We keep getting asked for a leg machine by people fitting out a garage and by small studios. They want one plate-loaded machine that does both leg extensions, sitting up, and leg curls, lying face down. They already own plates with the standard 1 inch hole, so it has to take those, with at least 250 mm of room for them. Plan on 2,000 a year. It lives indoors, gets sweated on and wiped down, and in a studio it'll do several hundred reps a day.

Users go up to 120 kg and plates up to 80 kg. Nothing may bend for good, and it mustn't tip wherever the user sits on it. Set up for sitting, it should fit in 1,500 x 750 mm of floor and stay under 1,350 mm high. Without plates keep it under 50 kg, so two people can shift it. The legs need at least 110 degrees of travel. The leg pads have to move at least 60 mm to suit different people, separately for the two exercises, and there should be at least two sitting angles. All of that without tools, with no catch needing more than a 50 N pull. People need something solid to hold in both positions. I don't want to feel play at the legs, or hear steel on steel when someone lets the weight drop.

We're an ordinary gym equipment maker: cutting, bending, pressing, machining, welding, painting and upholstery, with outside suppliers for castings, forgings, plastics, rubber, foam, springs, plating and catalogue hardware.

The designer's answer:

I size for 1,350 N of user and 900 N of plates, about 15% over the brief. The plates swing in an arc, the user may sit anywhere, and the two exercises start with the legs in different places.

**Two exercises, one arm**

Sitting, the shins hang down and push forward. Lying face down, the heels start out ahead of the knees and push up. Both turn an arm the same way about the knee, so one pivot and one set of plates can serve.

A single pair of leg rollers would need the arm re-indexed against its load for each exercise. A full stack has its centre 483 mm from the pivot, so the peak torque is 900 N x 0.483 m = 435 Nm. A lock pin at 50 mm radius would carry 8.7 kN and have to be reset every time. I use two roller pairs instead, on a 50 x 50 x 2 tube bent 80 degrees at 130 mm radius. One leg points forward and one hangs down. The pivot is 679 mm above the floor, about 30 mm above the top of the knee bolsters, where a seated knee bends.

The weight post is 25 mm bar for the 1 inch plates. It passes through a strut and is welded to the arm's lower leg as well. It tilts up 10.5 degrees at rest and further as it rises, so the plates stay against their rubber buffer. With the post full, the load acts 171 mm from the strut: 900 x 171 / 1,534 mm³ = 100 MPa. A 25 x 2.5 tube would see about 170 MPa, too near S235's yield for plates that get dropped. So the post is solid S355.

Plain bushes would carry the pivot, but they wear, and play there shows about sixfold at the rollers' outer ends, which are 230 mm from the middle when the bearings are only 38. I use two 6201 ball bearings in forged ears on the front post. The shaft is 85 mm long and the hub with both inner rings 85.4, so the end screws clamp the inner rings and no clamping force crosses the balls. A set screw on a flat locks hub to shaft.

At the top of its swing the arm meets a bar across the ears. Bare, that would be steel on steel, so the bar carries a 4 mm rubber pad. It costs 5 of 136 degrees.

Each roller bar runs through a 45 mm square slider inside the arm's leg. Four holes at 25 mm pitch give 75 mm of adjustment. The slider is 200 mm long so that pushing one roller doesn't cock it. It needs 1 mm of play to slide, which would be felt, so the spring pin sits in a threaded guide whose nose clamps the slider when the handle is twisted. The worst roller load is 435 Nm / 0.307 m = 1.4 kN. Taken on one roller, that puts about 165 MPa in the 25 x 2.5 bar.

In a plain hole with 0.5 mm of clearance, a roller's outer end would move 0.5 x 230 / 45 = 2.6 mm either way. So each slider holds a greased bronze bush, 45 mm long and bored 0.1 mm over the bar. The bars are precision tube, as the diameter of ordinary tube scatters by more than that. Plastic would creep there: with the worst load on one roller, 5 kN bears on the slider's 3 mm wall, or 67 MPa. Between arm and rollers there are 2 mm on each side, which 1.8 mm HDPE washers fill.

The pin's spring has a rate of 1.75 N/mm and works from 10 to 22 mm of compression: 18 to 39 N.

**A back that becomes a bench**

A separate bench for lying down would add its own length to the seat's, and 1,500 mm doesn't allow it. So the backrest folds down behind the seat. It locks at 77.5 and 65 degrees above horizontal for sitting, then at level. At 52.5 the head handles would reach about 25 mm beyond the 1,500 mm. At 12.5 below level the rails' head end would be nearly 130 mm nearer the floor, too low for the leg that the level back needs.

A user over the pad's upper bolts, 515 mm from the hinge, makes 695 Nm. A friction clamp at a 95 mm radius would have to hold 7.3 kN, so I use a pin in a drilled sector. The pin is 11.9 mm C45: 66 MPa in shear and about 240 MPa in bending across the 2.5 mm gap to the sector, against a yield of 340 or more.

Only the far rail is locked, so I let it carry everything. At its lower bolt holes, 1,350 x 315 / 1,876 mm³ = 227 MPa. That leaves S235 nothing, so the 40 x 20 x 3 rails are S355. A stop pin meets the barrel half a degree past the last hole, so that hole always lines up first.

The seat hinges in the front post, 11 mm ahead of the bolsters' axis, so the thighs hold it down without a latch. When the back goes down, the rails' lower ends rise under the seat's curled rear edge and lift it about 11 degrees, which raises the hips for curls. The curl slides on the rails' paint and will wear it, so the rails need a plastic strip there, which isn't in the model yet.

**Frame and feet**

A base tube, two posts and a sloping seat rail, all 75 x 50, make a closed frame. Walls are 2 mm to save mass, and 3 mm in the seat rail, where the handles pry. The 580 mm cross feet are bolted on, so the weldment is at most 165 mm wide for jig and coating line. Spacers keep the bolts from crushing the tubes.

**Making 2,000**

Straight tubes are sawn and drilled in jigs. The arm and handles are bent, with straight ends left to clamp. The arm's slots are milled clear of its bend. Plates are laser cut, and the seat plate is then curled. The ears are drop forged, because each goes from a thick bearing eye to a thin welding tongue, and 4,000 a year carries the dies. Shafts, pins, guides, slider bushes, hub and barrel are turned.

Frames are MIG welded and powder coated, with bores and threads masked. Bores that must line up are finished after welding, except in the ears, which are machined first and then welded on one mandrel. Caps and pin handles are injection moulded. Bumper, buffer and stop pad are compression moulded. Rollers are cut from extruded foam tube, the washers beside the arm from HDPE sheet. Pads are moulded foam on routed plywood under stapled vinyl.

Bearings, retaining rings, screws, nuts, washers, T-nuts and threaded inserts are bought.

**Order of assembly**

Weld and coat first. Press in bearings and bushings, and fit the bumper, rest pad and stop pad. Bolt on the feet. Press the bushes into the sliders. Load sliders and pins into the arm, hang it on its shaft, tighten the end screws and then the set screw. Fit bars, washers, rollers and caps, then the seat handles. Hinge the seat plate and bolt on its pad. Last come the back rails, their lock pin and the back pad.

**What holds and what doesn't**

The model that follows doesn't have the leg that the back needs. It must be in it before release.

- Plates: met; 25 mm post with 291 mm free, against 250.
- Size set up for sitting: met at both back angles (limits 1,500 x 750 x 1,350 mm), with 1,345 x 646 x 1,184 mm at the steeper and about 1,450 mm of length at the other. With the back level it grows to about 1.8 m long.
- Mass: 44.9 kg without the back's leg, which leaves 5.1 kg for it; to be checked again once the leg is drawn.
- Leg travel: met; 131 degrees from bumper to stop pad, against 110.
- Leg pad adjustment: met; 75 mm for each pair, separately, against 60.
- Sitting angles: met; two.
- No tools: met. Catches under 50 N: met for the springs by calculation, 39 N at full pull; to be worked out with the leg and tested on the back, whose own weight rubs on its pin unless the other hand takes it.
- Handholds: met; one pair beside the seat, one at the head of the back. 500 N at a seat grip's end puts about 150 MPa in its S235 tube.
- No permanent bending: met for the post with the plates still, 100 MPa against 355, but **missed** when they drop; **missed in part** for the rail and lock pin, which hold a user who keeps still but not the trade's test load. With 120 kg on the very end of the lowered back, the rail reaches about 295 MPa and the pin about 275. The complete machine is still to be proof loaded. Only 1.2 below yield, that end won't hold the 2.5 times body weight that the trade asks; the leg described under tipping must take the load, and rail and pin be worked out again with it. Let go at the top, a full stack falls 0.84 m and the 30 mm bumper stops it within 30 x 483 / 306 = 47 mm, at some 18 times its weight: the stop needs far more travel, or a damper. The seat plate alone would see 1,350 x 435 / 4 / 650 mm³ = 226 MPa against 235; it must be thicker, or the board's share be shown.
- No play at the legs: to be tested. The sliders are clamped and the arm runs on ball bearings. The bushes let a roller's outer end move 0.1 x 230 / 45 = 0.5 mm either way, and the washers let each pair shift 0.2 mm to either side. Scatter in the bars' diameter and in the rollers' length adds to this. The fits have to be tried, as nothing may be felt through the foam and the rollers must still turn.
- No steel on steel: to be tested; the arm meets rubber at both ends of its swing.
- Several hundred reps a day: not shown; a full stack bends the post by 100 MPa at each rep, so the fatigue of the arm's welds has to be calculated.
- Sweat and wiping: not shown; arm shaft, pin springs and retaining rings are only blackened and need a rustproof finish.
- No tipping: **missed in part.** It stands with the user seated or lying face down, as their mass centre is then ahead of the back's hinge, itself 185 mm inside the rear foot's edge. With no plates on and the back lowered, I estimate the machine's mass centre 450 mm ahead of the rear foot's edge. That balances 120 kg only 170 mm behind the edge, so a heavy user sitting on the outer half of the back tips it. A foot some 200 mm further back would largely cure this, but would stick out behind the raised back as a trip hazard. I keep the shorter base, so the back needs a leg near its head end that swings down to the floor by itself as the back is lowered. The back stops at level, so one length of leg will do; the leg's latch and added mass must be worked out.

design.py (build123d, millimetres) builds the pieces and their assembly, and ends with product, the parts list, where each made piece names the folder of its shop programs. Its other words: bodies: what moves as one, the first standing still; joins: how the copies of a body hold; joints: a tree, each at 0 in the pose drawn; after: joints that move first; holds_by: the pair that keeps a setting, or hand, or load; stops: copies that meet at the end of a range; followers: pushed along until they touch; springs: their two ends; order: each copy with the way it comes from, and how far; show: about six seconds of the product at work; comes_out: pulls right out; seat: steadied by a rider; carries: the load of its use; yearly: how many are made in a year; spec: the ratings, loads, sizes and flows of such a product. Part 1 of 2:

FILE: design.py
"""Plate-loaded leg extension and leg curl machine. x runs from the front foot to the rear, y across, z up."""
from math import asin, ceil, cos, degrees, hypot, radians, sin, tan

from build123d import *


# Stock tube
WALL, HEAVY_WALL = 2, 3
CORNER = 4  # tube corners are round as rolled
TUBE_W, TUBE_H = 75, 50
ROUND, ROUND_WALL = 25, 2.5  # takes weight plates with the standard 1 inch bore
BORE = ROUND - 2 * ROUND_WALL
M8_HOLE, M10_HOLE, M12_HOLE, VENT = 9, 11, 13, 6
FIT_UP = 0.5  # a hole is so much larger than the tube or pin that goes in it

# Base and posts
FOOT_L, FOOT_PITCH, SOLE = 580, 1000, 4
FOOT_PLATE_L, FOOT_PLATE_T, FOOT_BOLTS, PLATE_R = 165, 6, 125, 5
SPACER_D, SPACER_L = 18, TUBE_W - WALL  # keep the bolts from crushing the feet
BASE_L = FOOT_PITCH - TUBE_W - 2 * FOOT_PLATE_T
FRONT_X, FRONT_L, FRONT_LEAN = 446, 632, 10  # the post rises past the ears' ends, which are welded round both corners
REAR_X, REAR_L, LID_T = 897, 482, 3
BUMPER_AT, BUMPER_PLATE = 343, (55, 60, 8)
BUMPER_D, BUMPER_BASE, BUMPER_NOSE, BUMPER_L = 40, 12, 28, 30
STUD_L, STUD_SUNK = 20, 4  # rubber lies all round the stud's head

# Arm pivot
PIVOT_X, PIVOT_Z = 251, 679
EAR_H, EAR_L, EAR_TILT, EAR_RAMP, EAR_DRAFT = 48, 92, 20, (42, 58), 5
EAR_IN, EAR_OUT, TONGUE_T, EAR_STOCK = 33.5, 47, 5, 1
STOP_D, STOP_L, STOP_AT = 12, 80, 38
STOP_PAD_T, STOP_PAD_L = 4, 56
BEARING_D, BEARING_OD, BEARING_W = 12, 32, 10  # ball bearing 6201
HOUSING_D = 31.98  # N7: the bearings are pressed in against a gauge as long as the hub
CLIP_BORE, GROOVE_D, GROOVE_W, RING_T = 28, 33.7, 1.3, 1.2  # DIN 472 ring 32 x 1.2
SHAFT_D, SHAFT_L, SHAFT_CHAMFER, END_TAP, TAP_ROOM, HUB_BORE = 11.99, 85, 0.5, 18, 4, 12.03
SHAFT_FLAT, FLAT_L = 5.2, 12  # for the set screw
DRAW_UP = 0.4  # the shaft is so much shorter than hub and inner rings, so that its end screws clamp them
CLIP_ROOM = 0.6  # between bearing and retaining ring, for the scatter of the fork's width
BEARING_OUT = (SHAFT_L + DRAW_UP) / 2
GROOVE_AT = BEARING_OUT + CLIP_ROOM
HUB_D, HUB_L, HUB_OUT, HUB_ANGLE = 28, 2 * (BEARING_OUT - BEARING_W), 164, 52
HUB_NOSE = (17, 2.5)  # bears on the inner ring only

# Arm
ARM, ARM_R, ARM_BEND, ARM_RISE, LEG_L = 50, 130, 80, 4, 340
SLOT_W, PIN_AT, INDEX_PITCH, INDEX_COUNT = 27, 215, 25, 4
ADJUST = INDEX_PITCH * (INDEX_COUNT - 1)
OVERRUN = 0.1  # at the slot's end the plunger still finds its hole
BAR_AT, SLOT_L = PIN_AT + ADJUST, ADJUST + ROUND + 2 * OVERRUN
DRAIN_AT = 318  # behind the rollers; these holes also hold the tube on the mill's plate
STRUT_X, STRUT_Z, STRUT_LEAN, STRUT_BELOW, POST_L = 126, 279, 10.5, 40, 342
BUFFER_D, BUFFER_L, BUFFER_STEP = 63, 26, (54, 4)
# Arm and sliders are precision tube to EN 10305-5, with the inside seam trimmed; the roller bars are precision tube too, as they turn in close bushes
SLIDER, SLIDER_END, SLIDER_L = 45, 25, 200  # so long that it doesn't cock when it is moved by one roller
SLIDER_PLAY = (ARM - 2 * WALL - SLIDER) / 2
ROLLER_D, ROLLER_L, ROLLER_IN = 100, 203, 27
RING_D, RING_BORE, ROLLER_RING_T = 75, 26, 3
SLIDER_BUSH_D, SLIDER_BUSH_BORE = 29, 25.1  # wider than the arm's slots, so it goes into the slider first
ROLLER_WASHER_D, ROLLER_WASHER_T = 42, 1.8  # between arm and rollers
BAR_L = 2 * (ROLLER_IN + ROLLER_L + ROLLER_RING_T)

# Pop pins: heights count from the guide's nose
BOSS_D, BOSS_L, BOSS_STEP, GUIDE_HOLE, BARREL_D = 30, 22, (25, 12), 21, 28
GUIDE_BODY, HEX_FROM = (25, 29), 32
GUIDE_D, GUIDE_PITCH, GUIDE_L, GUIDE_NOSE, GUIDE_RELIEF, HEX_AF = 20, 1.5, 46, (17, 5), (17.6, 3.15), 15
PIN_D, COLLAR_D, POCKET_D, STEM_D, PIN_PLAY, INDEX_D = 10, 14, 12, 8, 0.2, 10.7
LOCK_D, LOCK_BORE, PIN_LEAD = 11.9, 12, 1.5  # the back's plunger and its barrel; the lead-in of all plungers
COLLAR, STROKE, POCKET_TO, STEM_TO, STEM_THREAD, NOSE_L = (1, 4), 12, 31, 52, 8, 6
STEM_RELIEF = (4.6, 2)
SPRING_D, SPRING_WIRE, SPRING_COILS, SPRING_FREE = 11.2, 1.1, 8, 37
SPRING_L = POCKET_TO - COLLAR[1]
NECK_D, SKIN = 21, 2.5
INSERT_D, INSERT_L, INSERT_BOSS = 7, 8, 11
TEE_D, TEE_L, TEE_AT = 22, 58, 53
KNOB_D, KNOB_RIM, KNOB_CROWN, KNOB_TO = 50, 5, 7, 66
BACK_PIN_Z, BACK_PIN_Y, BARREL_MOUTH, BARREL_TAP = 433, -6, 25, 22.5

# Seat
HINGE_X, HINGE_Z = 360, 582.5  # in the front post, ahead of the knee bolsters' axis: the thighs press the seat down
SEAT_SLOPE, RAIL_DROP = 16, 35
HINGE_D, HINGE_L, HINGE_BORE = 12, 156, 12.3
SLEEVE_D, SLEEVE_L, KNUCKLE_D, KNUCKLE_L = 18, 100, 20, 27
SEAT_PLATE_T, SEAT_PLATE_X, POST_GAP, GAP_TO, GAP_R = 5, (-8, 446), 82, 25, 12
CURL_R, CURL_ANGLE = 11, 225  # the plate's rear edge is curled under, to ride on the rails and lie on the rest pad
CURL_X = SEAT_PLATE_X[1] - CURL_R
SEAT_BOLTS = [(x, y) for x in (105, 365) for y in (-55, 55)]
REST_PAD, REST_PAD_R = (38, 75, 3), 3
SEAT_T, SEAT_W, SEAT_REAR_W, SEAT_KINK, SEAT_END, SEAT_END_R = 53, 434, 300, 135, 454, 10
BOLSTER_X, SEAT_NOTCH_W, SEAT_NOTCH_TO = 5, 103, 36
HINGE_ROOM = (-19, 86)  # a corner is left out under each bolster: its x from the axis, and its y
HANDLE_AT, HANDLE_RISE, HANDLE_OUT, HANDLE_R, HANDLE_L = 266, 4, 212, 55, 190
FLANGE, HANDLE_BOLTS = (110, 42, 6), 80
HANDLE_SPACER_D, HANDLE_SPACER_L = 16, TUBE_W - HEAVY_WALL  # keep the bolts from crushing the seat rail
GRIP_D, GRIP_GAP = 32, 20
FOAM_BORE, RUBBER_BORE = ROUND - 2, ROUND - 1  # stretched over the tube

# Back
BACK_X, BACK_Z, BACK_LEAN = 890, 516, 12.5
RAIL_W, RAIL_H, RAIL_SPAN = 40, 20, (-130, 590)
PIVOT_TUBE_D, RAIL_SLEEVE_D, PIVOT_BORE = 25, 18, 12.2
PIVOT_TUBE_L = TUBE_W + 4  # stands out of the post, so that the rails clear the frame's welds
PIVOT_BOLT_L, PIVOT_THREAD_L = 145, 20  # its plain shank runs through both rails and both bushings; the lock nut sets the side play
BUSH_D, BUSH_L, BUSH_FLANGE, BUSH_PRESS = 18, 10, (21, 1.5), 0.05
RAIL_Y = PIVOT_TUBE_L / 2 + BUSH_FLANGE[1] + 0.1 + RAIL_H / 2
SECTOR_R, SECTOR_T, SECTOR_HOLE, SECTOR_GAP, RECLINES = 112, 6, 12.2, 2.5, (0, 12.5, 77.5)
SECTOR_Y = RAIL_Y - SECTOR_T / 2
BARREL_FAR = SECTOR_Y - SECTOR_GAP
STOP_PIN_L, STOP_OVERRUN = 20, 0.5  # a pin on the sector meets the barrel so many degrees after the last hole has met the plunger
LOWEST = RECLINES[-1] + STOP_OVERRUN
BACK_BOLTS = [(x, y) for x in (200, 515) for y in (-RAIL_Y, RAIL_Y)]
BACK_T, BACK_L, BACK_W, BACK_TOP_W, BACK_KINK, BACK_END_R, BACK_NOTCH = 78, 668, 292, 235, 183, 16, (38, 89)
HEAD_AT, HEAD_IN, HEAD_OUT, HEAD_BEND, HEAD_DROOP, HEAD_L = 549, 32, 105, 75, 20, 95

# Upholstery
PAD_R, KINK_R, NOTCH_R, BOARD_T, SEAM = 30, 60, 6, 15, 1.5
COVER_T, WRAP, T_NUT = 1, 20, (10, 11, 22, 1.5)
STAPLE, STAPLE_PITCH = (12.8, 10, 0.9, 0.7), 80
BOLSTER_Z = (BOARD_T + COVER_T) / 2
BOLSTER_R = SEAT_T - BOLSTER_Z

# Caps
BARBS, TOE_BARBS, BARB_LAND, BARB_RAMP, BARB_H, PLUG_GRIP, DRAFT = 3, 4, 1, 4, 0.7, 0.6, 1
ROLLER_BARBS, ROLLER_GRIP = 6, 1.2  # the roller caps keep the rollers on their bars, so their plugs are longer and tighter
PLUG_L, TOE_PLUG, ROLLER_PLUG = (count * (BARB_LAND + BARB_RAMP) for count in (BARBS, TOE_BARBS, ROLLER_BARBS))
CAP_ROOM = PLUG_L + 2
CAP_EDGE, SQUARE_CROWN, POST_CROWN = 3, 9, 13
ROLLER_CAP_D, ROLLER_CAP_RIM, ROLLER_CAP_CROWN = 65, 6, 8
TOE_L, TOE_TOP, TOE_LIP, TOE_R, TOE_WALL, SOLE_L, BADGE = 33, 12, 10, 18, 4.2, 72, (48, 22, 1)

ON_FLOOR = (Align.CENTER, Align.CENTER, Align.MIN)
HANGING = (Align.CENTER, Align.CENTER, Align.MAX)
FLIP, TO_X, TO_FRONT = Rot(180, 0, 0), Rot(0, 90, 0), Rot(0, -90, 0)
NEAR, FAR = SIDES = Rot(90, 0, 0), Rot(-90, 0, 0)
RESTING = Pos(0, 0, FIT_UP / 2)  # a tube that is welded into a hole lies against its lower side


def reach(place, face):
    """How far the z axis of a place runs until it meets the xy plane of another."""
    line, plane = Plane(place), Plane(face)
    return (plane.origin - line.origin).dot(plane.z_dir) / line.z_dir.dot(plane.z_dir)


# Places of the main members
FEET = [Pos(TUBE_W / 2 + x, 0, SOLE + TUBE_H / 2) * Rot(0, 0, a) for x, a in ((0, 0), (FOOT_PITCH, 180))]
INWARD = [foot * TO_X for foot in FEET]
FRONT = Pos(FRONT_X, 0, SOLE + TUBE_H) * Rot(0, -FRONT_LEAN, 0)
REAR = Pos(REAR_X, 0, SOLE + TUBE_H)
BUMPER = FRONT * Pos(-TUBE_H / 2, 0, BUMPER_AT) * TO_FRONT
STUD = Pos(0, 0, STUD_SUNK)
PIVOT = Pos(PIVOT_X, 0, PIVOT_Z)
FORK = PIVOT * Rot(0, EAR_TILT, 0)
STOP_PAD = FORK * Pos(STOP_AT, 0, (EAR_H + STOP_D) / 2) * Rot(0, -45, 0)  # faces the arm at the top of its swing
ELBOW = PIVOT * Pos(-HUB_OUT * cos(radians(HUB_ANGLE)), 0, -HUB_OUT * sin(radians(HUB_ANGLE))) * Rot(0, ARM_RISE, 0)
OWN_LEGS = [Pos(0, 0, ARM_R) * TO_FRONT, Rot(0, ARM_BEND, 0) * Pos(0, 0, ARM_R) * TO_FRONT * FLIP]
LEGS = [ELBOW * leg for leg in OWN_LEGS]
SLOT = Pos(SLIDER_PLAY, 0, PIN_AT + ADJUST / 2)
BARS = [leg * Pos(SLIDER_PLAY, 0, BAR_AT) for leg in LEGS]
STRUT = Pos(STRUT_X, 0, STRUT_Z) * Rot(0, STRUT_LEAN, 0)
POST = STRUT * TO_FRONT
SEAT = Pos(HINGE_X, 0, HINGE_Z) * Rot(0, SEAT_SLOPE, 0)
SEAT_RAIL = SEAT * Pos(0, 0, -RAIL_DROP) * TO_X
SEAT_PAD = SEAT * Pos(0, 0, KNUCKLE_D / 2 + SEAT_PLATE_T)
HANDLES = SEAT * Pos(HANDLE_AT, 0, HANDLE_RISE - RAIL_DROP)
BACK = Pos(BACK_X, 0, BACK_Z) * Rot(0, BACK_LEAN, 0)
HEAD = BACK * Pos(0, 0, HEAD_AT) * Rot(0, HEAD_DROOP, 0)
BACK_PAD = BACK * Pos(-RAIL_W / 2, 0, 0) * TO_FRONT
INSERT = Pos(0, 0, STEM_TO) * FLIP
PINS = [*(leg * Pos(SLIDER_PLAY - SLIDER / 2, 0, PIN_AT) * TO_FRONT for leg in LEGS),
        Pos(REAR_X + (TUBE_H + BARREL_D) / 2, BACK_PIN_Y, BACK_PIN_Z) * NEAR]

# Cuts and holes that follow from the places
FOOT_HOLES = [Pos(-TUBE_W / 2, 0, s * FOOT_BOLTS / 2) * TO_FRONT for s in (-1, 1)]
SEAT_RAIL_SPAN = reach(SEAT_RAIL, FRONT * Pos(TUBE_H / 2, 0, 0) * TO_X), reach(SEAT_RAIL, REAR * Pos(-TUBE_H / 2, 0, 0) * TO_X)
SEAT_RAIL_MITRES = SEAT_SLOPE + FRONT_LEAN, SEAT_SLOPE
POST_FROM = reach(POST, LEGS[1] * Pos(-ARM / 2, 0, 0) * TO_X)
POST_MITRE = STRUT_LEAN + 90 - ARM_RISE - ARM_BEND
HUB_AT = (ELBOW.inverse() * PIVOT).position
COPE_AT, COPE_R = (STRUT.inverse() * ELBOW).position, ARM_R - ARM / 2
HINGE_HOLE = RESTING * Pos((FRONT.inverse() * SEAT).position) * NEAR
PIVOT_HOLE = RESTING * Pos(BACK_X - REAR_X, 0, BACK_Z - SOLE - TUBE_H) * NEAR
POST_HOLE, SLEEVE_HOLE, HEAD_HOLE = RESTING * TO_X, RESTING * NEAR, RESTING * Pos(0, 0, HEAD_AT) * NEAR
HANDLE_HOLES = [Pos(-HANDLE_RISE, TUBE_W / 2, HANDLE_AT + s * HANDLE_BOLTS / 2) * FAR for s in (-1, 1)]
STOP_LEAD = 2 * degrees(asin((BARREL_D + STOP_D) / 4 / hypot(PINS[2].position.X - BACK_X, BACK_PIN_Z - BACK_Z)))
ON_SECTOR = [((BACK * Rot(0, a, 0) * NEAR).inverse() * PINS[2]).position for a in (*RECLINES, LOWEST + STOP_LEAD)]
*SECTOR_HOLES, STOP_PIN_AT = [(p.X, p.Y) for p in ON_SECTOR]
LONG_NOSE_L = BARREL_FAR + STROKE - BACK_PIN_Y

# Bent tubes: first straight, radius, angle, last straight
SEAT_HANDLE = (HANDLE_OUT - HANDLE_R - TUBE_W / 2 - FLANGE[2], HANDLE_R, 90, HANDLE_L)
BACK_HANDLE = (HEAD_OUT - HEAD_IN, HANDLE_R, HEAD_BEND, HEAD_L)
SEAT_GRIP = (SEAT_HANDLE[0] - GRIP_GAP, *SEAT_HANDLE[1:])
BACK_GRIP = (HEAD_OUT - RAIL_Y - GRIP_GAP, *BACK_HANDLE[1:])


# ---- Shared features
def box_section(w, h, wall=WALL):
    with BuildSketch(mode=Mode.PRIVATE) as section:
        RectangleRounded(w, h, CORNER)
        RectangleRounded(w - 2 * wall, h - 2 * wall, CORNER - wall, mode=Mode.SUBTRACT)
    return section.sketch


def ring_section(d, bore):
    with BuildSketch(mode=Mode.PRIVATE) as section:
        Circle(d / 2)
        Circle(bore / 2, mode=Mode.SUBTRACT)
    return section.sketch


def length_of(section, start, end, mitres=(0, 0)):
    """A section along z, sawn at both ends."""
    with BuildPart(mode=Mode.PRIVATE) as tube:
        extrude(Pos(0, 0, start - TUBE_W) * section, end - start + 2 * TUBE_W)
        for z, mitre, keep in zip((start, end), mitres, (Keep.TOP, Keep.BOTTOM)):
            split(bisect_by=Plane(Pos(0, 0, z) * Rot(0, -mitre, 0)), keep=keep)
    return tube.part


def sleeve(d, bore, length):
    return length_of(ring_section(d, bore), 0, length)


def drilled(blank, *holes):
    """Holes right through, each given as its diameter and its places."""
    with BuildPart(mode=Mode.PRIVATE) as piece:
        add(blank)
        for d, places in holes:
            with Locations(*places):
                Cylinder(d / 2, 3 * TUBE_W, mode=Mode.SUBTRACT)
    return piece.part


def plate(length, width, thickness, holes=(), corner=PLATE_R):
    with BuildPart(mode=Mode.PRIVATE) as piece:
        with BuildSketch():
            RectangleRounded(length, width, corner)
            for d, x in holes:
                with Locations((x, 0)):
                    Circle(d / 2, mode=Mode.SUBTRACT)
        extrude(amount=thickness)
    return piece.part


def turned(profile):
    """A closed outline of (radius, z), turned about z."""
    with BuildPart(mode=Mode.PRIVATE) as piece:
        with BuildSketch(Plane.XZ):
            with BuildLine():
                Polyline(*profile, close=True)
            make_face()
        revolve(axis=Axis.Z)
    return piece.part


def bent(section, first, radius, angle, last):
    """A tube that starts along z and bends toward x."""
    with BuildPart(mode=Mode.PRIVATE) as tube:
        extrude(section, first)
        revolve(Pos(0, 0, first) * section, Axis((radius, 0, first), (0, 1, 0)), angle)
        extrude(bent_end(first, radius, angle, 0) * section, last)
    return tube.part


def bent_end(first, radius, angle, last):
    return Pos(radius, 0, first) * Rot(0, angle, 0) * Pos(-radius, 0, last)


# ---- Main frame
def make_foot():
    with BuildPart() as foot:
        add(length_of(box_section(TUBE_W, TUBE_H), -FOOT_L / 2, FOOT_L / 2))
        with Locations(*FOOT_HOLES):
            CounterBoreHole(M12_HOLE / 2, (SPACER_D + FIT_UP) / 2, 2 * WALL)
    return foot.part


def make_foot_spacer():
    return sleeve(SPACER_D, M12_HOLE, SPACER_L)


def make_foot_plate():
    return plate(FOOT_PLATE_L, TUBE_H, FOOT_PLATE_T, [(M12_HOLE, k * FOOT_BOLTS / 2) for k in (-1, 0, 1)])  # the middle hole vents the base tube


def make_base_tube():
    return length_of(box_section(TUBE_H, TUBE_W), 0, BASE_L)


def make_front_post():
    with BuildPart() as post:
        add(drilled(length_of(box_section(TUBE_H, TUBE_W), 0, FRONT_L, (-FRONT_LEAN, 0)), (SLEEVE_D + FIT_UP, [HINGE_HOLE])))
        with Locations(Pos(-TUBE_H / 2, 0, BUMPER_AT) * TO_FRONT):
            Hole(M8_HOLE / 2, 2 * WALL)
    return post.part


def make_rear_post():
    with BuildPart() as post:
        add(drilled(length_of(box_section(TUBE_H, TUBE_W), 0, REAR_L), (PIVOT_TUBE_D + FIT_UP, [PIVOT_HOLE])))
        with Locations(Pos(TUBE_H / 2, 0, TUBE_H) * TO_X):
            Hole(VENT / 2, 2 * WALL)  # vent
    return post.part


def make_post_lid():
    return plate(TUBE_H - WALL, TUBE_W - WALL, LID_T, corner=CORNER - WALL / 2)


def make_pivot_tube():
    return sleeve(PIVOT_TUBE_D, BUSH_D, PIVOT_TUBE_L)


def make_bushing():
    r, flange_r, flange_t = (BUSH_D + BUSH_PRESS) / 2, BUSH_FLANGE[0] / 2, BUSH_FLANGE[1]
    tip = flange_t - BUSH_L
    return turned([(PIVOT_BORE / 2, tip), (r - 0.5, tip), (r, tip + 1), (r, 0), (flange_r, 0), (flange_r, flange_t), (PIVOT_BORE / 2, flange_t)])


def make_seat_rail():
    with BuildPart() as rail:
        add(length_of(box_section(TUBE_H, TUBE_W, HEAVY_WALL), *SEAT_RAIL_SPAN, SEAT_RAIL_MITRES))
        with Locations(*HANDLE_HOLES):
            CounterBoreHole(M10_HOLE / 2, (HANDLE_SPACER_D + FIT_UP) / 2, 2 * HEAVY_WALL)
    return rail.part


def make_handle_spacer():
    return sleeve(HANDLE_SPACER_D, M10_HOLE, HANDLE_SPACER_L)


def make_hinge_sleeve():
    return sleeve(SLEEVE_D, HINGE_BORE, SLEEVE_L)


def make_rest_pad():
    return plate(*REST_PAD, corner=REST_PAD_R)


def ear_forging():
    """z counts from the middle of the machine; the dies part in the middle of the tongue."""
    tongue, (ramp_from, ramp_to) = TUBE_W / 2, EAR_RAMP
    eye, land = EAR_IN - EAR_STOCK, tongue - EAR_STOCK
    with BuildPart(mode=Mode.PRIVATE) as ear:
        with BuildSketch(Plane.XY.offset(tongue + TONGUE_T / 2)) as plan:
            with Locations((EAR_L / 2, 0)):
                Rectangle(EAR_L, EAR_H)
            fillet(plan.vertices().group_by(Axis.X)[-1], PLATE_R)
            Circle(EAR_H / 2)
        extrude(amount=BEARING_W, both=True, taper=EAR_DRAFT)
        with BuildSketch(Plane.XZ):
            Polygon((-EAR_H, eye), (ramp_from, eye), (ramp_to, land), (EAR_L + 1, land), (EAR_L + 1, tongue + TONGUE_T),
                    (ramp_to, tongue + TONGUE_T), (ramp_from, EAR_OUT), (-EAR_H, EAR_OUT), align=None)
        extrude(amount=EAR_H, both=True, mode=Mode.INTERSECT)
    return ear.part

def make_ear():
    with BuildPart() as ear:
        add(ear_forging())
        split(bisect_by=Plane.XY.offset(EAR_IN))
        with Locations((EAR_RAMP[1], 0, TUBE_W / 2)):  # the milled land that lies on the post
            Box(EAR_L, 2 * EAR_H, TONGUE_T, align=(Align.MIN, Align.CENTER, Align.MAX), mode=Mode.SUBTRACT)
        with Locations((0, 0, EAR_OUT)):
            Hole(HOUSING_D / 2)
        with Locations((0, 0, GROOVE_AT)):
            Cylinder(GROOVE_D / 2, GROOVE_W, align=ON_FLOOR, mode=Mode.SUBTRACT)
    return ear.part


def make_stop_bar():
    return length_of(Circle(STOP_D / 2), -STOP_L / 2, STOP_L / 2)


def make_stop_pad():
    """A saddle that is pushed over the stop bar and glued."""
    r, outer = STOP_D / 2, STOP_D / 2 + STOP_PAD_T
    reach_out = (outer ** 2 - r ** 2) ** 0.5
    with BuildPart() as saddle:
        with BuildSketch(Plane.XZ):
            with BuildLine():
                ThreePointArc((-reach_out, -r), (0, outer), (reach_out, -r))
                Polyline((reach_out, -r), (r, -r), (r, 0))
                ThreePointArc((r, 0), (0, r), (-r, 0))
                Polyline((-r, 0), (-r, -r), (-reach_out, -r))
            make_face()
        extrude(amount=STOP_PAD_L / 2, both=True)
    return saddle.part


def make_bumper_plate():
    return plate(*BUMPER_PLATE, [(8, 0)])  # tapped M8


def make_bumper():
    with BuildPart() as bumper:
        add(turned([(0, 0), (BUMPER_D / 2, 0), (BUMPER_D / 2, BUMPER_BASE), (BUMPER_NOSE / 2 + 2, BUMPER_BASE), (BUMPER_NOSE / 2, BUMPER_L), (0, BUMPER_L)]))
        fillet(bumper.edges().filter_by(GeomType.CIRCLE).sort_by(Axis.Z)[-1], 3)
        add(STUD * make_bumper_stud(), mode=Mode.SUBTRACT)
    return bumper.part


def make_bumper_stud():
    return make_hex_bolt(8, STUD_L)


def barrel_profile():
    far, r, core = BACK_PIN_Y - BARREL_FAR, BARREL_D / 2, (GUIDE_D - GUIDE_PITCH) / 2
    floor = BARREL_MOUTH - BARREL_TAP
    return [(LOCK_BORE / 2, far), (r, far), (r, BARREL_MOUTH), (GUIDE_D / 2, BARREL_MOUTH), (GUIDE_D / 2, floor), (core, floor), (core, 0), (LOCK_BORE / 2, 0)]


def make_pin_barrel():
    return turned(barrel_profile())

# ---- Arm
def make_arm_tube():
    with BuildPart() as arm:
        tube = bent(box_section(ARM, ARM), LEG_L, ARM_R, ARM_BEND, LEG_L).moved(Pos(-LEG_L, 0, ARM_R) * TO_X)
        add(drilled(tube, (VENT, [leg * Pos(0, 0, DRAIN_AT) * NEAR for leg in OWN_LEGS])))
        for leg in OWN_LEGS:
            with BuildSketch(leg * SLOT * NEAR):
                SlotOverall(SLOT_L, SLOT_W, rotation=90)
            extrude(amount=ARM, both=True, mode=Mode.SUBTRACT)
            with Locations(leg * Pos(-ARM / 2, 0, PIN_AT) * TO_FRONT):
                Hole(GUIDE_HOLE / 2, 2 * WALL)
        with Locations(Pos(HUB_AT) * NEAR):
            Cylinder(HUB_D / 2, HUB_L, mode=Mode.SUBTRACT)
    return arm.part


def make_hub():
    (nose_d, nose_l), end = HUB_NOSE, HUB_L / 2
    half = [(HUB_BORE / 2, end), (nose_d / 2, end), (nose_d / 2, end - nose_l), (HUB_D / 2, end - nose_l)]
    with BuildPart() as hub:
        add(turned([*((r, -z) for r, z in half), *reversed(half)]))
        with Locations(FAR):
            Cylinder(8 / 2, HUB_D, align=ON_FLOOR, mode=Mode.SUBTRACT)  # tapped M8
    return hub.part


def tapped_shaft(d, length, thread):
    with BuildPart(mode=Mode.PRIVATE) as shaft:
        Cylinder(d / 2, length)
        chamfer(shaft.edges().filter_by(GeomType.CIRCLE), SHAFT_CHAMFER)
        with Locations(Pos(0, 0, length / 2), FLIP * Pos(0, 0, length / 2)):
            Cylinder(thread / 2, END_TAP, align=HANGING, mode=Mode.SUBTRACT)
            Cylinder(THREADS[thread][0] / 2, END_TAP + TAP_ROOM, align=HANGING, mode=Mode.SUBTRACT)
    return shaft.part


def make_arm_shaft():
    with BuildPart() as shaft:
        add(tapped_shaft(SHAFT_D, SHAFT_L, 6))
        with Locations(FAR * Pos(0, 0, SHAFT_FLAT)):
            Box(SHAFT_D, FLAT_L, SHAFT_D, align=ON_FLOOR, mode=Mode.SUBTRACT)
    return shaft.part


def make_strut():
    with BuildPart() as strut:
        add(drilled(length_of(box_section(ARM, ARM), -STRUT_BELOW, COPE_AT.Z + COPE_R), (ROUND + FIT_UP, [POST_HOLE])))
        with BuildSketch(Plane.XZ):
            with Locations((COPE_AT.X, COPE_AT.Z)):
                Rectangle(3 * COPE_R, 2 * COPE_R, align=(Align.CENTER, Align.MIN))
                Circle(COPE_R, mode=Mode.SUBTRACT)
        extrude(amount=ARM, both=True, mode=Mode.SUBTRACT)
    return strut.part


def make_weight_post():
    bar = length_of(Circle(ROUND / 2), POST_FROM, POST_L, (POST_MITRE, 0))  # solid, and drilled for its cap
    with BuildPart() as post:
        add(bar)
        with Locations((0, 0, POST_L)):
            Hole(BORE / 2, CAP_ROOM)
    return post.part


def make_buffer():
    r, bore, (step_d, step_l) = BUFFER_D / 2, RUBBER_BORE / 2, BUFFER_STEP
    return turned([(bore, 0), (r, 0), (r, BUFFER_L - step_l), (step_d / 2, BUFFER_L - step_l), (step_d / 2, BUFFER_L), (bore, BUFFER_L)])


def make_pin_boss():
    r, bore, (neck_d, step) = BOSS_D / 2, GUIDE_D / 2, BOSS_STEP  # tapped M20 x 1.5
    return turned([(bore, 0), (r, 0), (r, step), (neck_d / 2, step), (neck_d / 2, BOSS_L), (bore, BOSS_L)])


def make_slider():
    with BuildPart() as slider:
        add(drilled(length_of(box_section(SLIDER, SLIDER, HEAVY_WALL), SLIDER_END - SLIDER_L, SLIDER_END), (SLIDER_BUSH_D, [NEAR])))
        with Locations(*(Pos(-SLIDER / 2, 0, -k * INDEX_PITCH) * TO_FRONT for k in range(INDEX_COUNT))):
            Hole(INDEX_D / 2, 2 * WALL)
    return slider.part


def make_slider_bush():
    r, bore, end = (SLIDER_BUSH_D + BUSH_PRESS) / 2, SLIDER_BUSH_BORE / 2, SLIDER / 2
    return turned([(bore, -end), (r - 0.5, -end), (r, 0.5 - end), (r, end), (bore, end)])


def make_roller_bar():
    return length_of(ring_section(ROUND, BORE), -BAR_L / 2, BAR_L / 2)


def make_roller():
    return sleeve(ROLLER_D, FOAM_BORE, ROLLER_L)


def make_roller_ring():
    return sleeve(RING_D, RING_BORE, ROLLER_RING_T)


def make_roller_washer():
    return sleeve(ROLLER_WASHER_D, RING_BORE, ROLLER_WASHER_T)


# ---- Pop pins
def make_pin_guide():
    (nose_d, nose_l), (body_d, body), (relief_d, relief_w), r, stop = GUIDE_NOSE, GUIDE_BODY, GUIDE_RELIEF, GUIDE_D / 2, COLLAR[1] + STROKE
    with BuildPart() as guide:
        add(turned([(COLLAR_D / 2, 0), (nose_d / 2, 0), (nose_d / 2, nose_l - 1.5), (r, nose_l), (r, body - relief_w), (relief_d / 2, body - relief_w),
                    (relief_d / 2, body), (body_d / 2, body), (body_d / 2, GUIDE_L), (STEM_D / 2, GUIDE_L),
                    (STEM_D / 2, POCKET_TO), (POCKET_D / 2, POCKET_TO), (POCKET_D / 2, stop), (COLLAR_D / 2, stop)]))
        with BuildSketch(Plane.XY.offset(HEX_FROM)):
            Circle(body_d)
            RegularPolygon(HEX_AF / 2, 6, major_radius=False, mode=Mode.SUBTRACT)
        extrude(amount=GUIDE_L, mode=Mode.SUBTRACT)
    return guide.part


def plunger_profile(nose_d, nose_l):
    nose, collar, stem = nose_d / 2, (COLLAR_D - PIN_PLAY) / 2, (STEM_D - PIN_PLAY) / 2
    relief, thread, end = STEM_RELIEF[0] / 2, STEM_TO + STEM_RELIEF[1], STEM_TO + STEM_THREAD
    return [(0, -nose_l), (nose - PIN_LEAD, -nose_l), (nose, PIN_LEAD - nose_l), (nose, COLLAR[0]), (collar, COLLAR[0]), (collar, COLLAR[1]),
            (stem, COLLAR[1]), (stem, STEM_TO), (relief, STEM_TO), (relief, thread), (3, thread), (3, end - 0.7), (relief, end), (0, end)]  # M6 end


def make_plunger():
    return turned(plunger_profile(PIN_D - PIN_PLAY, NOSE_L))


def make_long_plunger():
    return turned(plunger_profile(LOCK_D, LONG_NOSE_L))


def make_pin_spring():
    return sleeve(SPRING_D, SPRING_D - 2 * SPRING_WIRE, SPRING_L)


def pin_handle(head, room, head_from):
    """A hollow head on a neck, with a hexagon socket that turns the guide and a boss for the plunger's insert."""
    ceiling = room.bounding_box().max.Z
    with BuildPart(mode=Mode.PRIVATE) as neck:
        with BuildSketch(Plane.XY.offset(HEX_FROM)):
            Circle(NECK_D / 2)
        extrude(amount=ceiling + 1 - HEX_FROM, taper=-DRAFT)
        with BuildSketch(Plane.XY.offset(HEX_FROM)):
            RegularPolygon(HEX_AF / 2 + 0.4, 6, major_radius=False)
        extrude(amount=GUIDE_L + 1 - HEX_FROM, taper=DRAFT, mode=Mode.SUBTRACT)
        with BuildSketch(Plane.XY.offset(GUIDE_L + 1)):
            Circle(HEX_AF / 2 + 0.1)
        extrude(amount=ceiling - GUIDE_L, taper=DRAFT * 0.6, mode=Mode.SUBTRACT)
        with BuildSketch(Plane.XY.offset(STEM_TO)):
            Circle(INSERT_BOSS / 2)
        extrude(amount=ceiling + 1 - STEM_TO, taper=-DRAFT)
    with BuildPart(mode=Mode.PRIVATE) as handle:
        add(head)
        add(room - neck.part, mode=Mode.SUBTRACT)
        add(neck.part.split(Plane.XY.offset(head_from), Keep.BOTTOM))
        with Locations((0, 0, STEM_TO)):
            Cylinder(INSERT_D / 2, INSERT_L, align=ON_FLOOR, mode=Mode.SUBTRACT)
            Cylinder(6 / 2, ceiling - STEM_TO, align=ON_FLOOR, mode=Mode.SUBTRACT)
    return handle.part


def make_t_handle():
    def bar(d):
        with BuildPart(mode=Mode.PRIVATE) as half:
            with BuildSketch(Plane.XY.offset(TEE_AT)):
                SlotOverall(TEE_L - TEE_D + d, d, rotation=90)
                split(bisect_by=Plane.YZ)
            revolve(axis=Axis((0, 0, TEE_AT), (0, 1, 0)))
        return half.part
    with BuildPart(mode=Mode.PRIVATE) as room:  # cored from the side that faces the arm
        add(bar(TEE_D - 2 * SKIN))
        with BuildSketch(Plane.XY.offset(TEE_AT)):
            SlotOverall(TEE_L - 2 * SKIN, TEE_D - 2 * SKIN, rotation=90)
        extrude(amount=-TEE_D, taper=-DRAFT)
    return pin_handle(bar(TEE_D), room.part, TEE_AT)


def dome(d, rim, crown):
    """A drafted disc with a domed top, standing on z = 0."""
    with BuildPart(mode=Mode.PRIVATE) as disc:
        with BuildSketch(Plane.XZ):
            with BuildLine():
                top = d / 2 - rim * tan(radians(2 * DRAFT))
                Polyline((0, crown), (0, 0), (d / 2, 0), (top, rim))
                TangentArc((0, crown), (top, rim), tangent=(1, 0))
            make_face()
        revolve(axis=Axis.Z)
    return disc.part


def recess(d, crown):
    """The hollow under such a dome."""
    return turned([(0, 0), (d / 2 - SKIN, 0), (d / 2 - SKIN - 0.3, crown - SKIN - 2), (d / 4, crown - SKIN - 1), (0, crown - SKIN - 1)])


def make_knob():
    under = Pos(0, 0, KNOB_TO - KNOB_CROWN)
    return pin_handle(under * dome(KNOB_D, KNOB_RIM, KNOB_CROWN), under * recess(KNOB_D, KNOB_CROWN), KNOB_TO - KNOB_CROWN)


# ---- Seat and handles
def seat_blank(end):
    """The seat plate's plan, forked round the front post."""
    with BuildSketch(mode=Mode.PRIVATE) as plan:
        with Locations((SEAT_PLATE_X[0], 0)):
            Rectangle(end - SEAT_PLATE_X[0], HINGE_L, align=(Align.MIN, Align.CENTER))
        RectangleRounded(2 * GAP_TO, POST_GAP, GAP_R, mode=Mode.SUBTRACT)
        fillet(plan.vertices().group_by(Axis.X)[0], PLATE_R)
        with Locations(*SEAT_BOLTS):
            Circle(M8_HOLE / 2, mode=Mode.SUBTRACT)
    return plan.sketch


def make_seat_plate():
    with BuildPart() as seat:
        extrude(seat_blank(CURL_X), -SEAT_PLATE_T)
        revolve(seat.faces().sort_by(Axis.X)[-1], Axis((CURL_X, 0, -CURL_R), (0, 1, 0)), CURL_ANGLE)
    return seat.part


def make_knuckle():
    return sleeve(KNUCKLE_D, HINGE_BORE, KNUCKLE_L)


def make_seat_shaft():
    return tapped_shaft(HINGE_D, HINGE_L, 8)


def make_handle_flange():
    return plate(*FLANGE, [(M10_HOLE, -HANDLE_BOLTS / 2), (M10_HOLE, HANDLE_BOLTS / 2)])


def make_seat_handle():
    return bent(ring_section(ROUND, BORE), *SEAT_HANDLE)


def make_seat_grip():
    return bent(ring_section(GRIP_D, FOAM_BORE), *SEAT_GRIP)  # cut straight, it takes the bend as it is pushed on


# ---- Back
def make_back_rail():
    tube = length_of(box_section(RAIL_W, RAIL_H, HEAVY_WALL), *RAIL_SPAN)
    return drilled(tube, (RAIL_SLEEVE_D + FIT_UP, [SLEEVE_HOLE]), (ROUND + FIT_UP, [HEAD_HOLE]),
                   (M8_HOLE, [Pos(0, 0, x) * TO_X for x, _ in BACK_BOLTS[::2]]))


def make_rail_sleeve():
    return sleeve(RAIL_SLEEVE_D, PIVOT_BORE, RAIL_H)


def make_sector(hole=SECTOR_HOLE):
    with BuildPart() as sector:
        with BuildSketch():
            Circle(SECTOR_R)
            split(bisect_by=Plane.YZ.offset(RAIL_W / 2))
            with Locations(*SECTOR_HOLES):
                Circle(hole / 2, mode=Mode.SUBTRACT)
            with Locations(Pos(*STOP_PIN_AT) * Pos(0, FIT_UP / 2)):
                Circle((STOP_D + FIT_UP) / 2, mode=Mode.SUBTRACT)
        extrude(amount=SECTOR_T)
    return sector.part


def make_stop_pin():
    return length_of(Circle(STOP_D / 2), 0, STOP_PIN_L)


def make_back_handle():
    return bent(ring_section(ROUND, BORE), *BACK_HANDLE)


def make_back_grip():
    return bent(ring_section(GRIP_D, FOAM_BORE), *BACK_GRIP)  # cut straight, it takes the bend as it is pushed on


# ---- Pads: x runs along the pad, z = 0 is the board's underside; "under" is the depth below the cover's face
def outline(half, under):
    """A symmetric plan from the corners of one half, drawn in by so much."""
    with BuildSketch(mode=Mode.PRIVATE) as plan:
        Polygon(*((x, -y) for x, y in half), *reversed(half), align=None)
        fillet(plan.vertices().group_by(Axis.X)[1], KINK_R)
        if under:
            offset(amount=-under, kind=Kind.INTERSECTION)
    return plan.sketch


def notch(to, width, under):
    with BuildPart(mode=Mode.PRIVATE) as cut:
        with BuildSketch():
            with Locations((to + under, 0)):
                RectangleRounded(4 * PAD_R, width + 2 * under, NOTCH_R + under, align=(Align.MAX, Align.CENTER))
        extrude(amount=2 * BACK_T, both=True)
    return cut.part


SEAT_PLAN = [(BOLSTER_X, SEAT_W / 2), (SEAT_KINK, SEAT_W / 2), (SEAT_END, SEAT_REAR_W / 2)]
KNEE, LEFT, RIGHT = Pos(BOLSTER_X, 0, BOLSTER_Z), -1, 1
BACK_PLAN = [(0, BACK_W / 2), (BACK_KINK, BACK_W / 2), (BACK_L, BACK_TOP_W / 2)]


def bolster(under):
    """One knee bolster, about its own axis."""
    inner, outer, radius = SEAT_NOTCH_W / 2 + under, SEAT_W / 2 - under, BOLSTER_R - under
    with BuildPart(mode=Mode.PRIVATE) as roll:
        with BuildSketch(Plane.YZ) as half:
            Polygon((inner, 0), (outer, 0), (outer, radius), (inner, radius), align=None)
            fillet(half.vertices().sort_by_distance((outer, radius))[0], PAD_R - under)
        revolve(axis=Axis.Y)
    return roll.part


def knee(under, hand):
    """A bolster for the left or right side, with room for the hinge at its inner end."""
    with BuildPart(mode=Mode.PRIVATE) as roll:
        add(bolster(under))
        with BuildSketch():
            with Locations((HINGE_ROOM[0] - under, 0)):
                RectangleRounded(2 * BOLSTER_R, 2 * (HINGE_ROOM[1] + under), NOTCH_R + under, align=(Align.MIN, Align.CENTER))
        extrude(amount=-BOLSTER_R, mode=Mode.SUBTRACT)
        fillet(roll.edges(Select.LAST).filter_by(Axis.Y).sort_by(Axis.Z)[0], NOTCH_R - under)
    return roll.part if hand == RIGHT else roll.part.mirror(Plane.XZ)


def seat_panel(under):
    """The board's room; it stands back from the foam, which leaves a seam along the sides."""
    with BuildPart(mode=Mode.PRIVATE) as panel:
        extrude(Pos(0, 0, under) * outline(SEAT_PLAN, under + SEAM), BOARD_T - under)
        fillet(panel.edges().filter_by(Axis.Z).group_by(Axis.X)[-1], SEAT_END_R - SEAM - under)
        add(notch(SEAT_NOTCH_TO, SEAT_NOTCH_W, under), mode=Mode.SUBTRACT)
    return panel.part


def seat_cushion(under):
    with BuildPart(mode=Mode.PRIVATE) as cushion:
        extrude(Pos(0, 0, BOARD_T) * outline([(BOLSTER_X - under, SEAT_W / 2), *SEAT_PLAN[1:]], under), SEAT_T - BOARD_T - under)
        fillet(cushion.edges().group_by(Axis.Z)[-1].filter_by(Axis.Y, reverse=True), PAD_R - under)
        fillet(cushion.faces().sort_by(Axis.X)[-1].edges().sort_by(Axis.Z)[1:], SEAT_END_R - under)
        chamfer(cushion.edges().group_by(Axis.Z)[0].sort_by(Axis.X)[1:], SEAM)
        add(notch(SEAT_NOTCH_TO, SEAT_NOTCH_W, under), mode=Mode.SUBTRACT)
        add([KNEE * bolster(under).mirror(Plane.XZ), KNEE * bolster(under)])
        add(seat_panel(under))
    return cushion.part


def back_cushion(under):
    with BuildPart(mode=Mode.PRIVATE) as cushion:
        extrude(Pos(0, 0, under) * outline(BACK_PLAN, under), BACK_T - 2 * under)
        fillet(cushion.edges().filter_by(Axis.Z).group_by(Axis.X)[-1], PAD_R + 2 - under)
        fillet(cushion.edges().group_by(Axis.Z)[-1].sort_by(Axis.X)[1:], PAD_R - under)
        fillet(cushion.faces().sort_by(Axis.X)[0].edges().sort_by(Axis.Z)[1:], BACK_END_R - under)
        add(notch(*BACK_NOTCH, under), mode=Mode.SUBTRACT)
    return cushion.part


def bare(hem):
    """The opening in a cover, whose edge is thinned toward the board's land."""
    with BuildPart(mode=Mode.PRIVATE) as opening:
        loft([Pos(0, 0, z) * outline(hem, WRAP - z) for z in (-3 * COVER_T, COVER_T)], ruled=True)
    return opening.part

def stapling(hem, inner, outer, end):
    """Places along a cover's turned-under edge, but for where steel lies on it: between inner and outer y, up to x = end."""
    places = []
    for edge in outline(hem, WRAP / 2).edges().filter_by(GeomType.LINE):
        count = ceil(edge.length / STAPLE_PITCH)
        places += [Plane(edge @ ((k + 0.5) / count), x_dir=edge % 0, z_dir=(0, 0, -1)).location for k in range(count)]
    return [p for p in places if p.position.X > end or not inner - STAPLE[0] / 2 < abs(p.position.Y) < outer + STAPLE[0] / 2]


SEAT_HEM, BACK_HEM = [(BOLSTER_X + BOLSTER_R + 4, SEAT_W / 2), *SEAT_PLAN[1:]], [(BACK_NOTCH[0], BACK_W / 2), *BACK_PLAN[1:]]
SEAT_STAPLES = stapling(SEAT_HEM, 0, HINGE_L / 2, SEAT_END)
BACK_STAPLES = stapling(BACK_HEM, RAIL_Y - RAIL_H / 2, RAIL_Y + RAIL_H / 2, RAIL_SPAN[1])


def board(panel, hem, bolts):
    with BuildPart(mode=Mode.PRIVATE) as piece:
        add(panel)
        split(bisect_by=Plane.XY.offset(BOARD_T), keep=Keep.BOTTOM)
        extrude(outline(hem, WRAP), COVER_T)  # the land that the cover leaves free
        with Locations(*bolts):
            Hole(T_NUT[0] / 2)
    return piece.part


def foam(cushion, bolts, board_from):
    with BuildPart(mode=Mode.PRIVATE) as piece:
        add(cushion)
        split(bisect_by=Plane.XY.offset(COVER_T))
        with Locations((board_from, 0, 0)):
            Box(2 * BACK_L, 2 * SEAT_W, BOARD_T, align=(Align.MIN, Align.CENTER, Align.MIN), mode=Mode.SUBTRACT)
        with Locations(*((x, y, BOARD_T) for x, y in bolts)):
            Cylinder(T_NUT[2] / 2 + 1, T_NUT[3] + 1, align=ON_FLOOR, mode=Mode.SUBTRACT)
    return piece.part


def cover(cushion, hem):
    with BuildPart(mode=Mode.PRIVATE) as piece:
        add(cushion(0))
        add([cushion(COVER_T), bare(hem)], mode=Mode.SUBTRACT)
        split(bisect_by=Plane.XY)
    return piece.part


def make_seat_board():
    return board(seat_panel(COVER_T), SEAT_HEM, SEAT_BOLTS)


def make_seat_foam():
    return foam(seat_cushion(COVER_T), SEAT_BOLTS, BOLSTER_X + COVER_T + SEAM)


def make_seat_cover():
    return cover(seat_cushion, SEAT_HEM)


def make_knee_foam(hand=LEFT):
    with BuildPart() as lower:
        add(knee(COVER_T, hand))
        split(bisect_by=Plane.XY.offset(COVER_T - BOLSTER_Z), keep=Keep.BOTTOM)
    return lower.part


def make_right_knee_foam():
    return make_knee_foam(RIGHT)


def make_knee_cover(hand=LEFT):
    # The underside of a bolster is a panel of its own, sewn to the seat's cover
    with BuildPart() as lower:
        add(knee(0, hand))
        add(knee(COVER_T, hand), mode=Mode.SUBTRACT)
        split(bisect_by=Plane.XY.offset(-BOLSTER_Z), keep=Keep.BOTTOM)
    return lower.part


def make_right_knee_cover():
    return make_knee_cover(RIGHT)


def make_back_board():
    return board(back_cushion(COVER_T), BACK_HEM, BACK_BOLTS)


def make_back_foam():
    return foam(back_cushion(COVER_T), BACK_BOLTS, 0)


def make_back_cover():
    return cover(back_cushion, BACK_HEM)


# ---- Caps: the tube ends at z = 0, and the plug points to -z
def plug(bore, barbs=BARBS, grip=PLUG_GRIP):
    """A barbed plug, formed between two slides; bore(grow) is the tube's bore, grown by so much a side."""
    with BuildPart(mode=Mode.PRIVATE) as barbed:
        for k in range(barbs):
            crest = Pos(0, 0, -k * (BARB_LAND + BARB_RAMP)) * bore(grip / 2)
            extrude(crest, -BARB_LAND)
            loft([Pos(0, 0, -BARB_LAND) * crest, Pos(0, 0, -(k + 1) * (BARB_LAND + BARB_RAMP)) * bore(grip / 2 - BARB_H)])
    return barbed.part


def box_bore(w, h, wall):
    return lambda grow: rounded(w - 2 * wall + 2 * grow, h - 2 * wall + 2 * grow, max(CORNER - wall + grow, 1))


def rounded(w, h, corner):
    with BuildSketch(mode=Mode.PRIVATE) as section:
        RectangleRounded(w, h, corner)
    return section.sketch


def round_bore(grow):
    with BuildSketch(mode=Mode.PRIVATE) as section:
        Circle(BORE / 2 + grow)
    return section.sketch

def vault(section, start, width, edge, crown):
    """A drafted block that is arched across y."""
    with BuildPart(mode=Mode.PRIVATE) as block:
        extrude(Pos(0, 0, start) * section, crown - start + 1, taper=DRAFT)
        with BuildSketch(Plane.YZ):
            with BuildLine():
                Polyline((-width / 2, edge), (-width / 2 - 1, start - 1), (width / 2 + 1, start - 1), (width / 2, edge))
                ThreePointArc((-width / 2, edge), (0, crown), (width / 2, edge))
            make_face()
        extrude(amount=TUBE_W, both=True, mode=Mode.INTERSECT)
    return block.part


def box_cap(w, h, crown, wall=WALL):
    bore = box_bore(w, h, wall)
    with BuildPart(mode=Mode.PRIVATE) as cap:
        add([vault(rounded(w - 0.4, h - 0.4, CORNER), 0, h, CAP_EDGE, crown), plug(bore)])
        add(vault(bore(-SKIN), -PLUG_L, h, CAP_EDGE - SKIN, crown - SKIN), mode=Mode.SUBTRACT)
    return cap.part


def make_post_cap():
    return box_cap(TUBE_H, TUBE_W, POST_CROWN)


def make_square_cap():
    return box_cap(ARM, ARM, SQUARE_CROWN)


def make_rail_cap():
    return box_cap(RAIL_W, RAIL_H, CAP_EDGE + 0.5, HEAVY_WALL)


def round_cap(d, rim, crown, barbs=BARBS, grip=PLUG_GRIP):
    length = barbs * (BARB_LAND + BARB_RAMP)
    with BuildPart(mode=Mode.PRIVATE) as cap:
        add(dome(d, rim, crown))
        if rim > SKIN:
            add(recess(d, crown), mode=Mode.SUBTRACT)
            extrude(round_bore(1), crown - SKIN - 1, taper=-DRAFT)
        add(plug(round_bore, barbs, grip))
        extrude(Pos(0, 0, -length) * round_bore(-SKIN), length + crown - SKIN - 0.5, taper=DRAFT, mode=Mode.SUBTRACT)
    return cap.part


def make_round_cap():
    return round_cap(ROUND, 2, CAP_EDGE + 0.5)


def make_handle_cap():
    return round_cap(GRIP_D, 2, CAP_EDGE + 1)


def make_roller_cap():
    return round_cap(ROLLER_CAP_D, ROLLER_CAP_RIM, ROLLER_CAP_CROWN, ROLLER_BARBS, ROLLER_GRIP)


def toe(section, start, under):
    """The sloping nose of a foot cap, or with under > 0 the room in it."""
    top, lip = Vector(0, TUBE_H / 2, TOE_TOP), Vector(0, TOE_LIP - SOLE - TUBE_H / 2, TOE_L)
    slope = Plane((top + lip) / 2, x_dir=(1, 0, 0), z_dir=Vector(1, 0, 0).cross(top - lip))
    with BuildPart(mode=Mode.PRIVATE) as nose:
        extrude(Pos(0, 0, start) * section, TOE_L - under - start, taper=DRAFT)
        with BuildSketch(Plane.XZ):
            with Locations((0, TOE_L - under)):
                RectangleRounded(TUBE_W - 2 * under, 4 * TOE_L, TOE_R - under, align=(Align.CENTER, Align.MAX))
        extrude(amount=TUBE_H, both=True, mode=Mode.INTERSECT)
        split(bisect_by=slope.offset(-under), keep=Keep.BOTTOM)
        if not under:
            with BuildSketch(slope):
                RectangleRounded(*BADGE[:2], CORNER)
            extrude(amount=BADGE[2] / slope.z_dir.Z, dir=(0, 0, -1), mode=Mode.SUBTRACT)
    return nose.part


def make_foot_cap():
    def bore(grow):  # barbed on its sides only
        return rounded(TUBE_W - 2 * WALL + 2 * grow, TUBE_H - 2 * WALL + PLUG_GRIP / 2, CORNER - WALL)
    with BuildPart() as cap:
        add([toe(Pos(0, -SOLE / 2) * rounded(TUBE_W, TUBE_H + SOLE, 1.5), 0, 0), plug(bore, TOE_BARBS)])
        with BuildSketch():
            with Locations((0, -(TUBE_H + SOLE) / 2)):
                RectangleRounded(TUBE_W, SOLE, 1.5)
        extrude(amount=-SOLE_L, taper=DRAFT / 2 + 0.1)
        add(toe(Pos(0, -TOE_WALL / 2) * rounded(TUBE_W - 2 * TOE_WALL, TUBE_H - TOE_WALL, 1.5), -TOE_PLUG, TOE_WALL - 2), mode=Mode.SUBTRACT)
    return cap.part


# ---- Bought parts
THREADS = {6: (5, 1), 8: (6.8, 1.25)}  # tap drill, pitch
HEXAGONS = {8: (13, 5.3, 0, 0), 10: (16, 6.4, 8.4, 11.4), 12: (18, 7.5, 10.8, 14.4)}  # across flats, head, nut, nut with collar
WASHERS = {"foot": (34, 13, 2), "pad": (28, 8.4, 3), "lock": (14.8, 8.1, 2), "hinge": (16, 8.4, 1.6), "shaft": (18, 6.4, 1.6), "pivot": (24, 13, 2.5)}


def hexagon(flats, height):
    with BuildPart(mode=Mode.PRIVATE) as head:
        with BuildSketch():
            RegularPolygon(flats / 2, 6, major_radius=False)
        extrude(amount=height)
        add(turned([(0, 0), (flats, 0), (flats, height - flats / 3), (flats / 2 - 0.2, height), (0, height)]), mode=Mode.INTERSECT)
    return head.part


def make_hex_bolt(d, length):
    with BuildPart(mode=Mode.PRIVATE) as bolt:
        add(hexagon(*HEXAGONS[d][:2]))
        Cylinder(d / 2, length, align=HANGING)
    return bolt.part


def make_lock_nut(d):
    flats, _, height, collar = HEXAGONS[d]
    with BuildPart() as nut:
        add(hexagon(flats, height))
        Cylinder(flats / 2 - 1, collar, align=ON_FLOOR)
        Hole(d / 2)
    return nut.part


def socket_screw(d, length, key, head):
    with BuildPart(mode=Mode.PRIVATE) as screw:
        Cylinder(d / 2, length, align=HANGING)
        if head:
            add(dome(1.75 * d, 0.1 * d, head))
        with BuildSketch(Plane.XY.offset(head)):
            RegularPolygon(key / 2, 6, major_radius=False)
        extrude(amount=-0.4 * d, mode=Mode.SUBTRACT)
    return screw.part


def make_button_screw(d):
    return socket_screw(d, 16, d / 2 + 1, 0.55 * d)


def make_set_screw():
    return socket_screw(8, 8, 4, 0)


def make_washer(kind):
    return sleeve(*WASHERS[kind])  # the split lock washer is drawn flat and closed


def make_retaining_ring():
    # Without its two eyes for the pliers
    with BuildPart() as ring:
        add(sleeve(GROOVE_D, CLIP_BORE, RING_T))
        Box(GROOVE_D, 7, GROOVE_D, align=(Align.MIN, Align.CENTER, Align.CENTER), mode=Mode.SUBTRACT)
    return ring.part


def make_t_nut():
    d, length, flange_d, flange_t = T_NUT
    return turned([(4, -length), (d / 2, -length), (d / 2, 0), (flange_d / 2, 0), (flange_d / 2, flange_t), (4, flange_t)])


def make_staple():
    crown, leg, wide, thick = STAPLE
    with BuildPart() as staple:
        with Locations((0, 0, thick)):
            Box(crown, wide, leg, align=HANGING)
        Box(crown - 2 * thick, wide, leg, align=HANGING, mode=Mode.SUBTRACT)
    return staple.part


def make_insert():
    return length_of(ring_section(INSERT_D, 6), -INSERT_L, 0)  # knurled and grooved outside


def both(place, y):
    """Two places whose z axes point outward, y from the middle: the near one, then the far one."""
    return [place * side * Pos(0, 0, y) for side in SIDES]


if __name__ == "__main__":
    foot, foot_plate, foot_cap, ear, bushing = make_foot(), make_foot_plate(), make_foot_cap(), make_ear(), make_bushing()
    boss, slider, bar, roller, roller_ring, roller_cap = make_pin_boss(), make_slider(), make_roller_bar(), make_roller(), make_roller_ring(), make_roller_cap()
    guide, plunger, spring, t_handle, insert = make_pin_guide(), make_plunger(), make_pin_spring(), make_t_handle(), make_insert()
    square_cap, small_cap, handle_cap, rail_cap = make_square_cap(), make_round_cap(), make_handle_cap(), make_rail_cap()
    knuckle, flange, seat_handle, seat_grip = make_knuckle(), make_handle_flange(), make_seat_handle(), make_seat_grip()
    rail, rail_sleeve, back_handle, back_grip, t_nut = make_back_rail(), make_rail_sleeve(), make_back_handle(), make_back_grip(), make_t_nut()
    staple, washers = make_staple(), {kind: make_washer(kind) for kind in WASHERS}
    foot_bolts = [p * Pos(0, s * FOOT_BOLTS / 2, -TUBE_W / 2) * FLIP for p in INWARD for s in (-1, 1)]
    seat_bolts = [SEAT_PAD * Pos(x, y, -SEAT_PLATE_T) * FLIP for x, y in SEAT_BOLTS]
    back_bolts = [BACK_PAD * Pos(x, y, -RAIL_W) * FLIP for x, y in BACK_BOLTS]
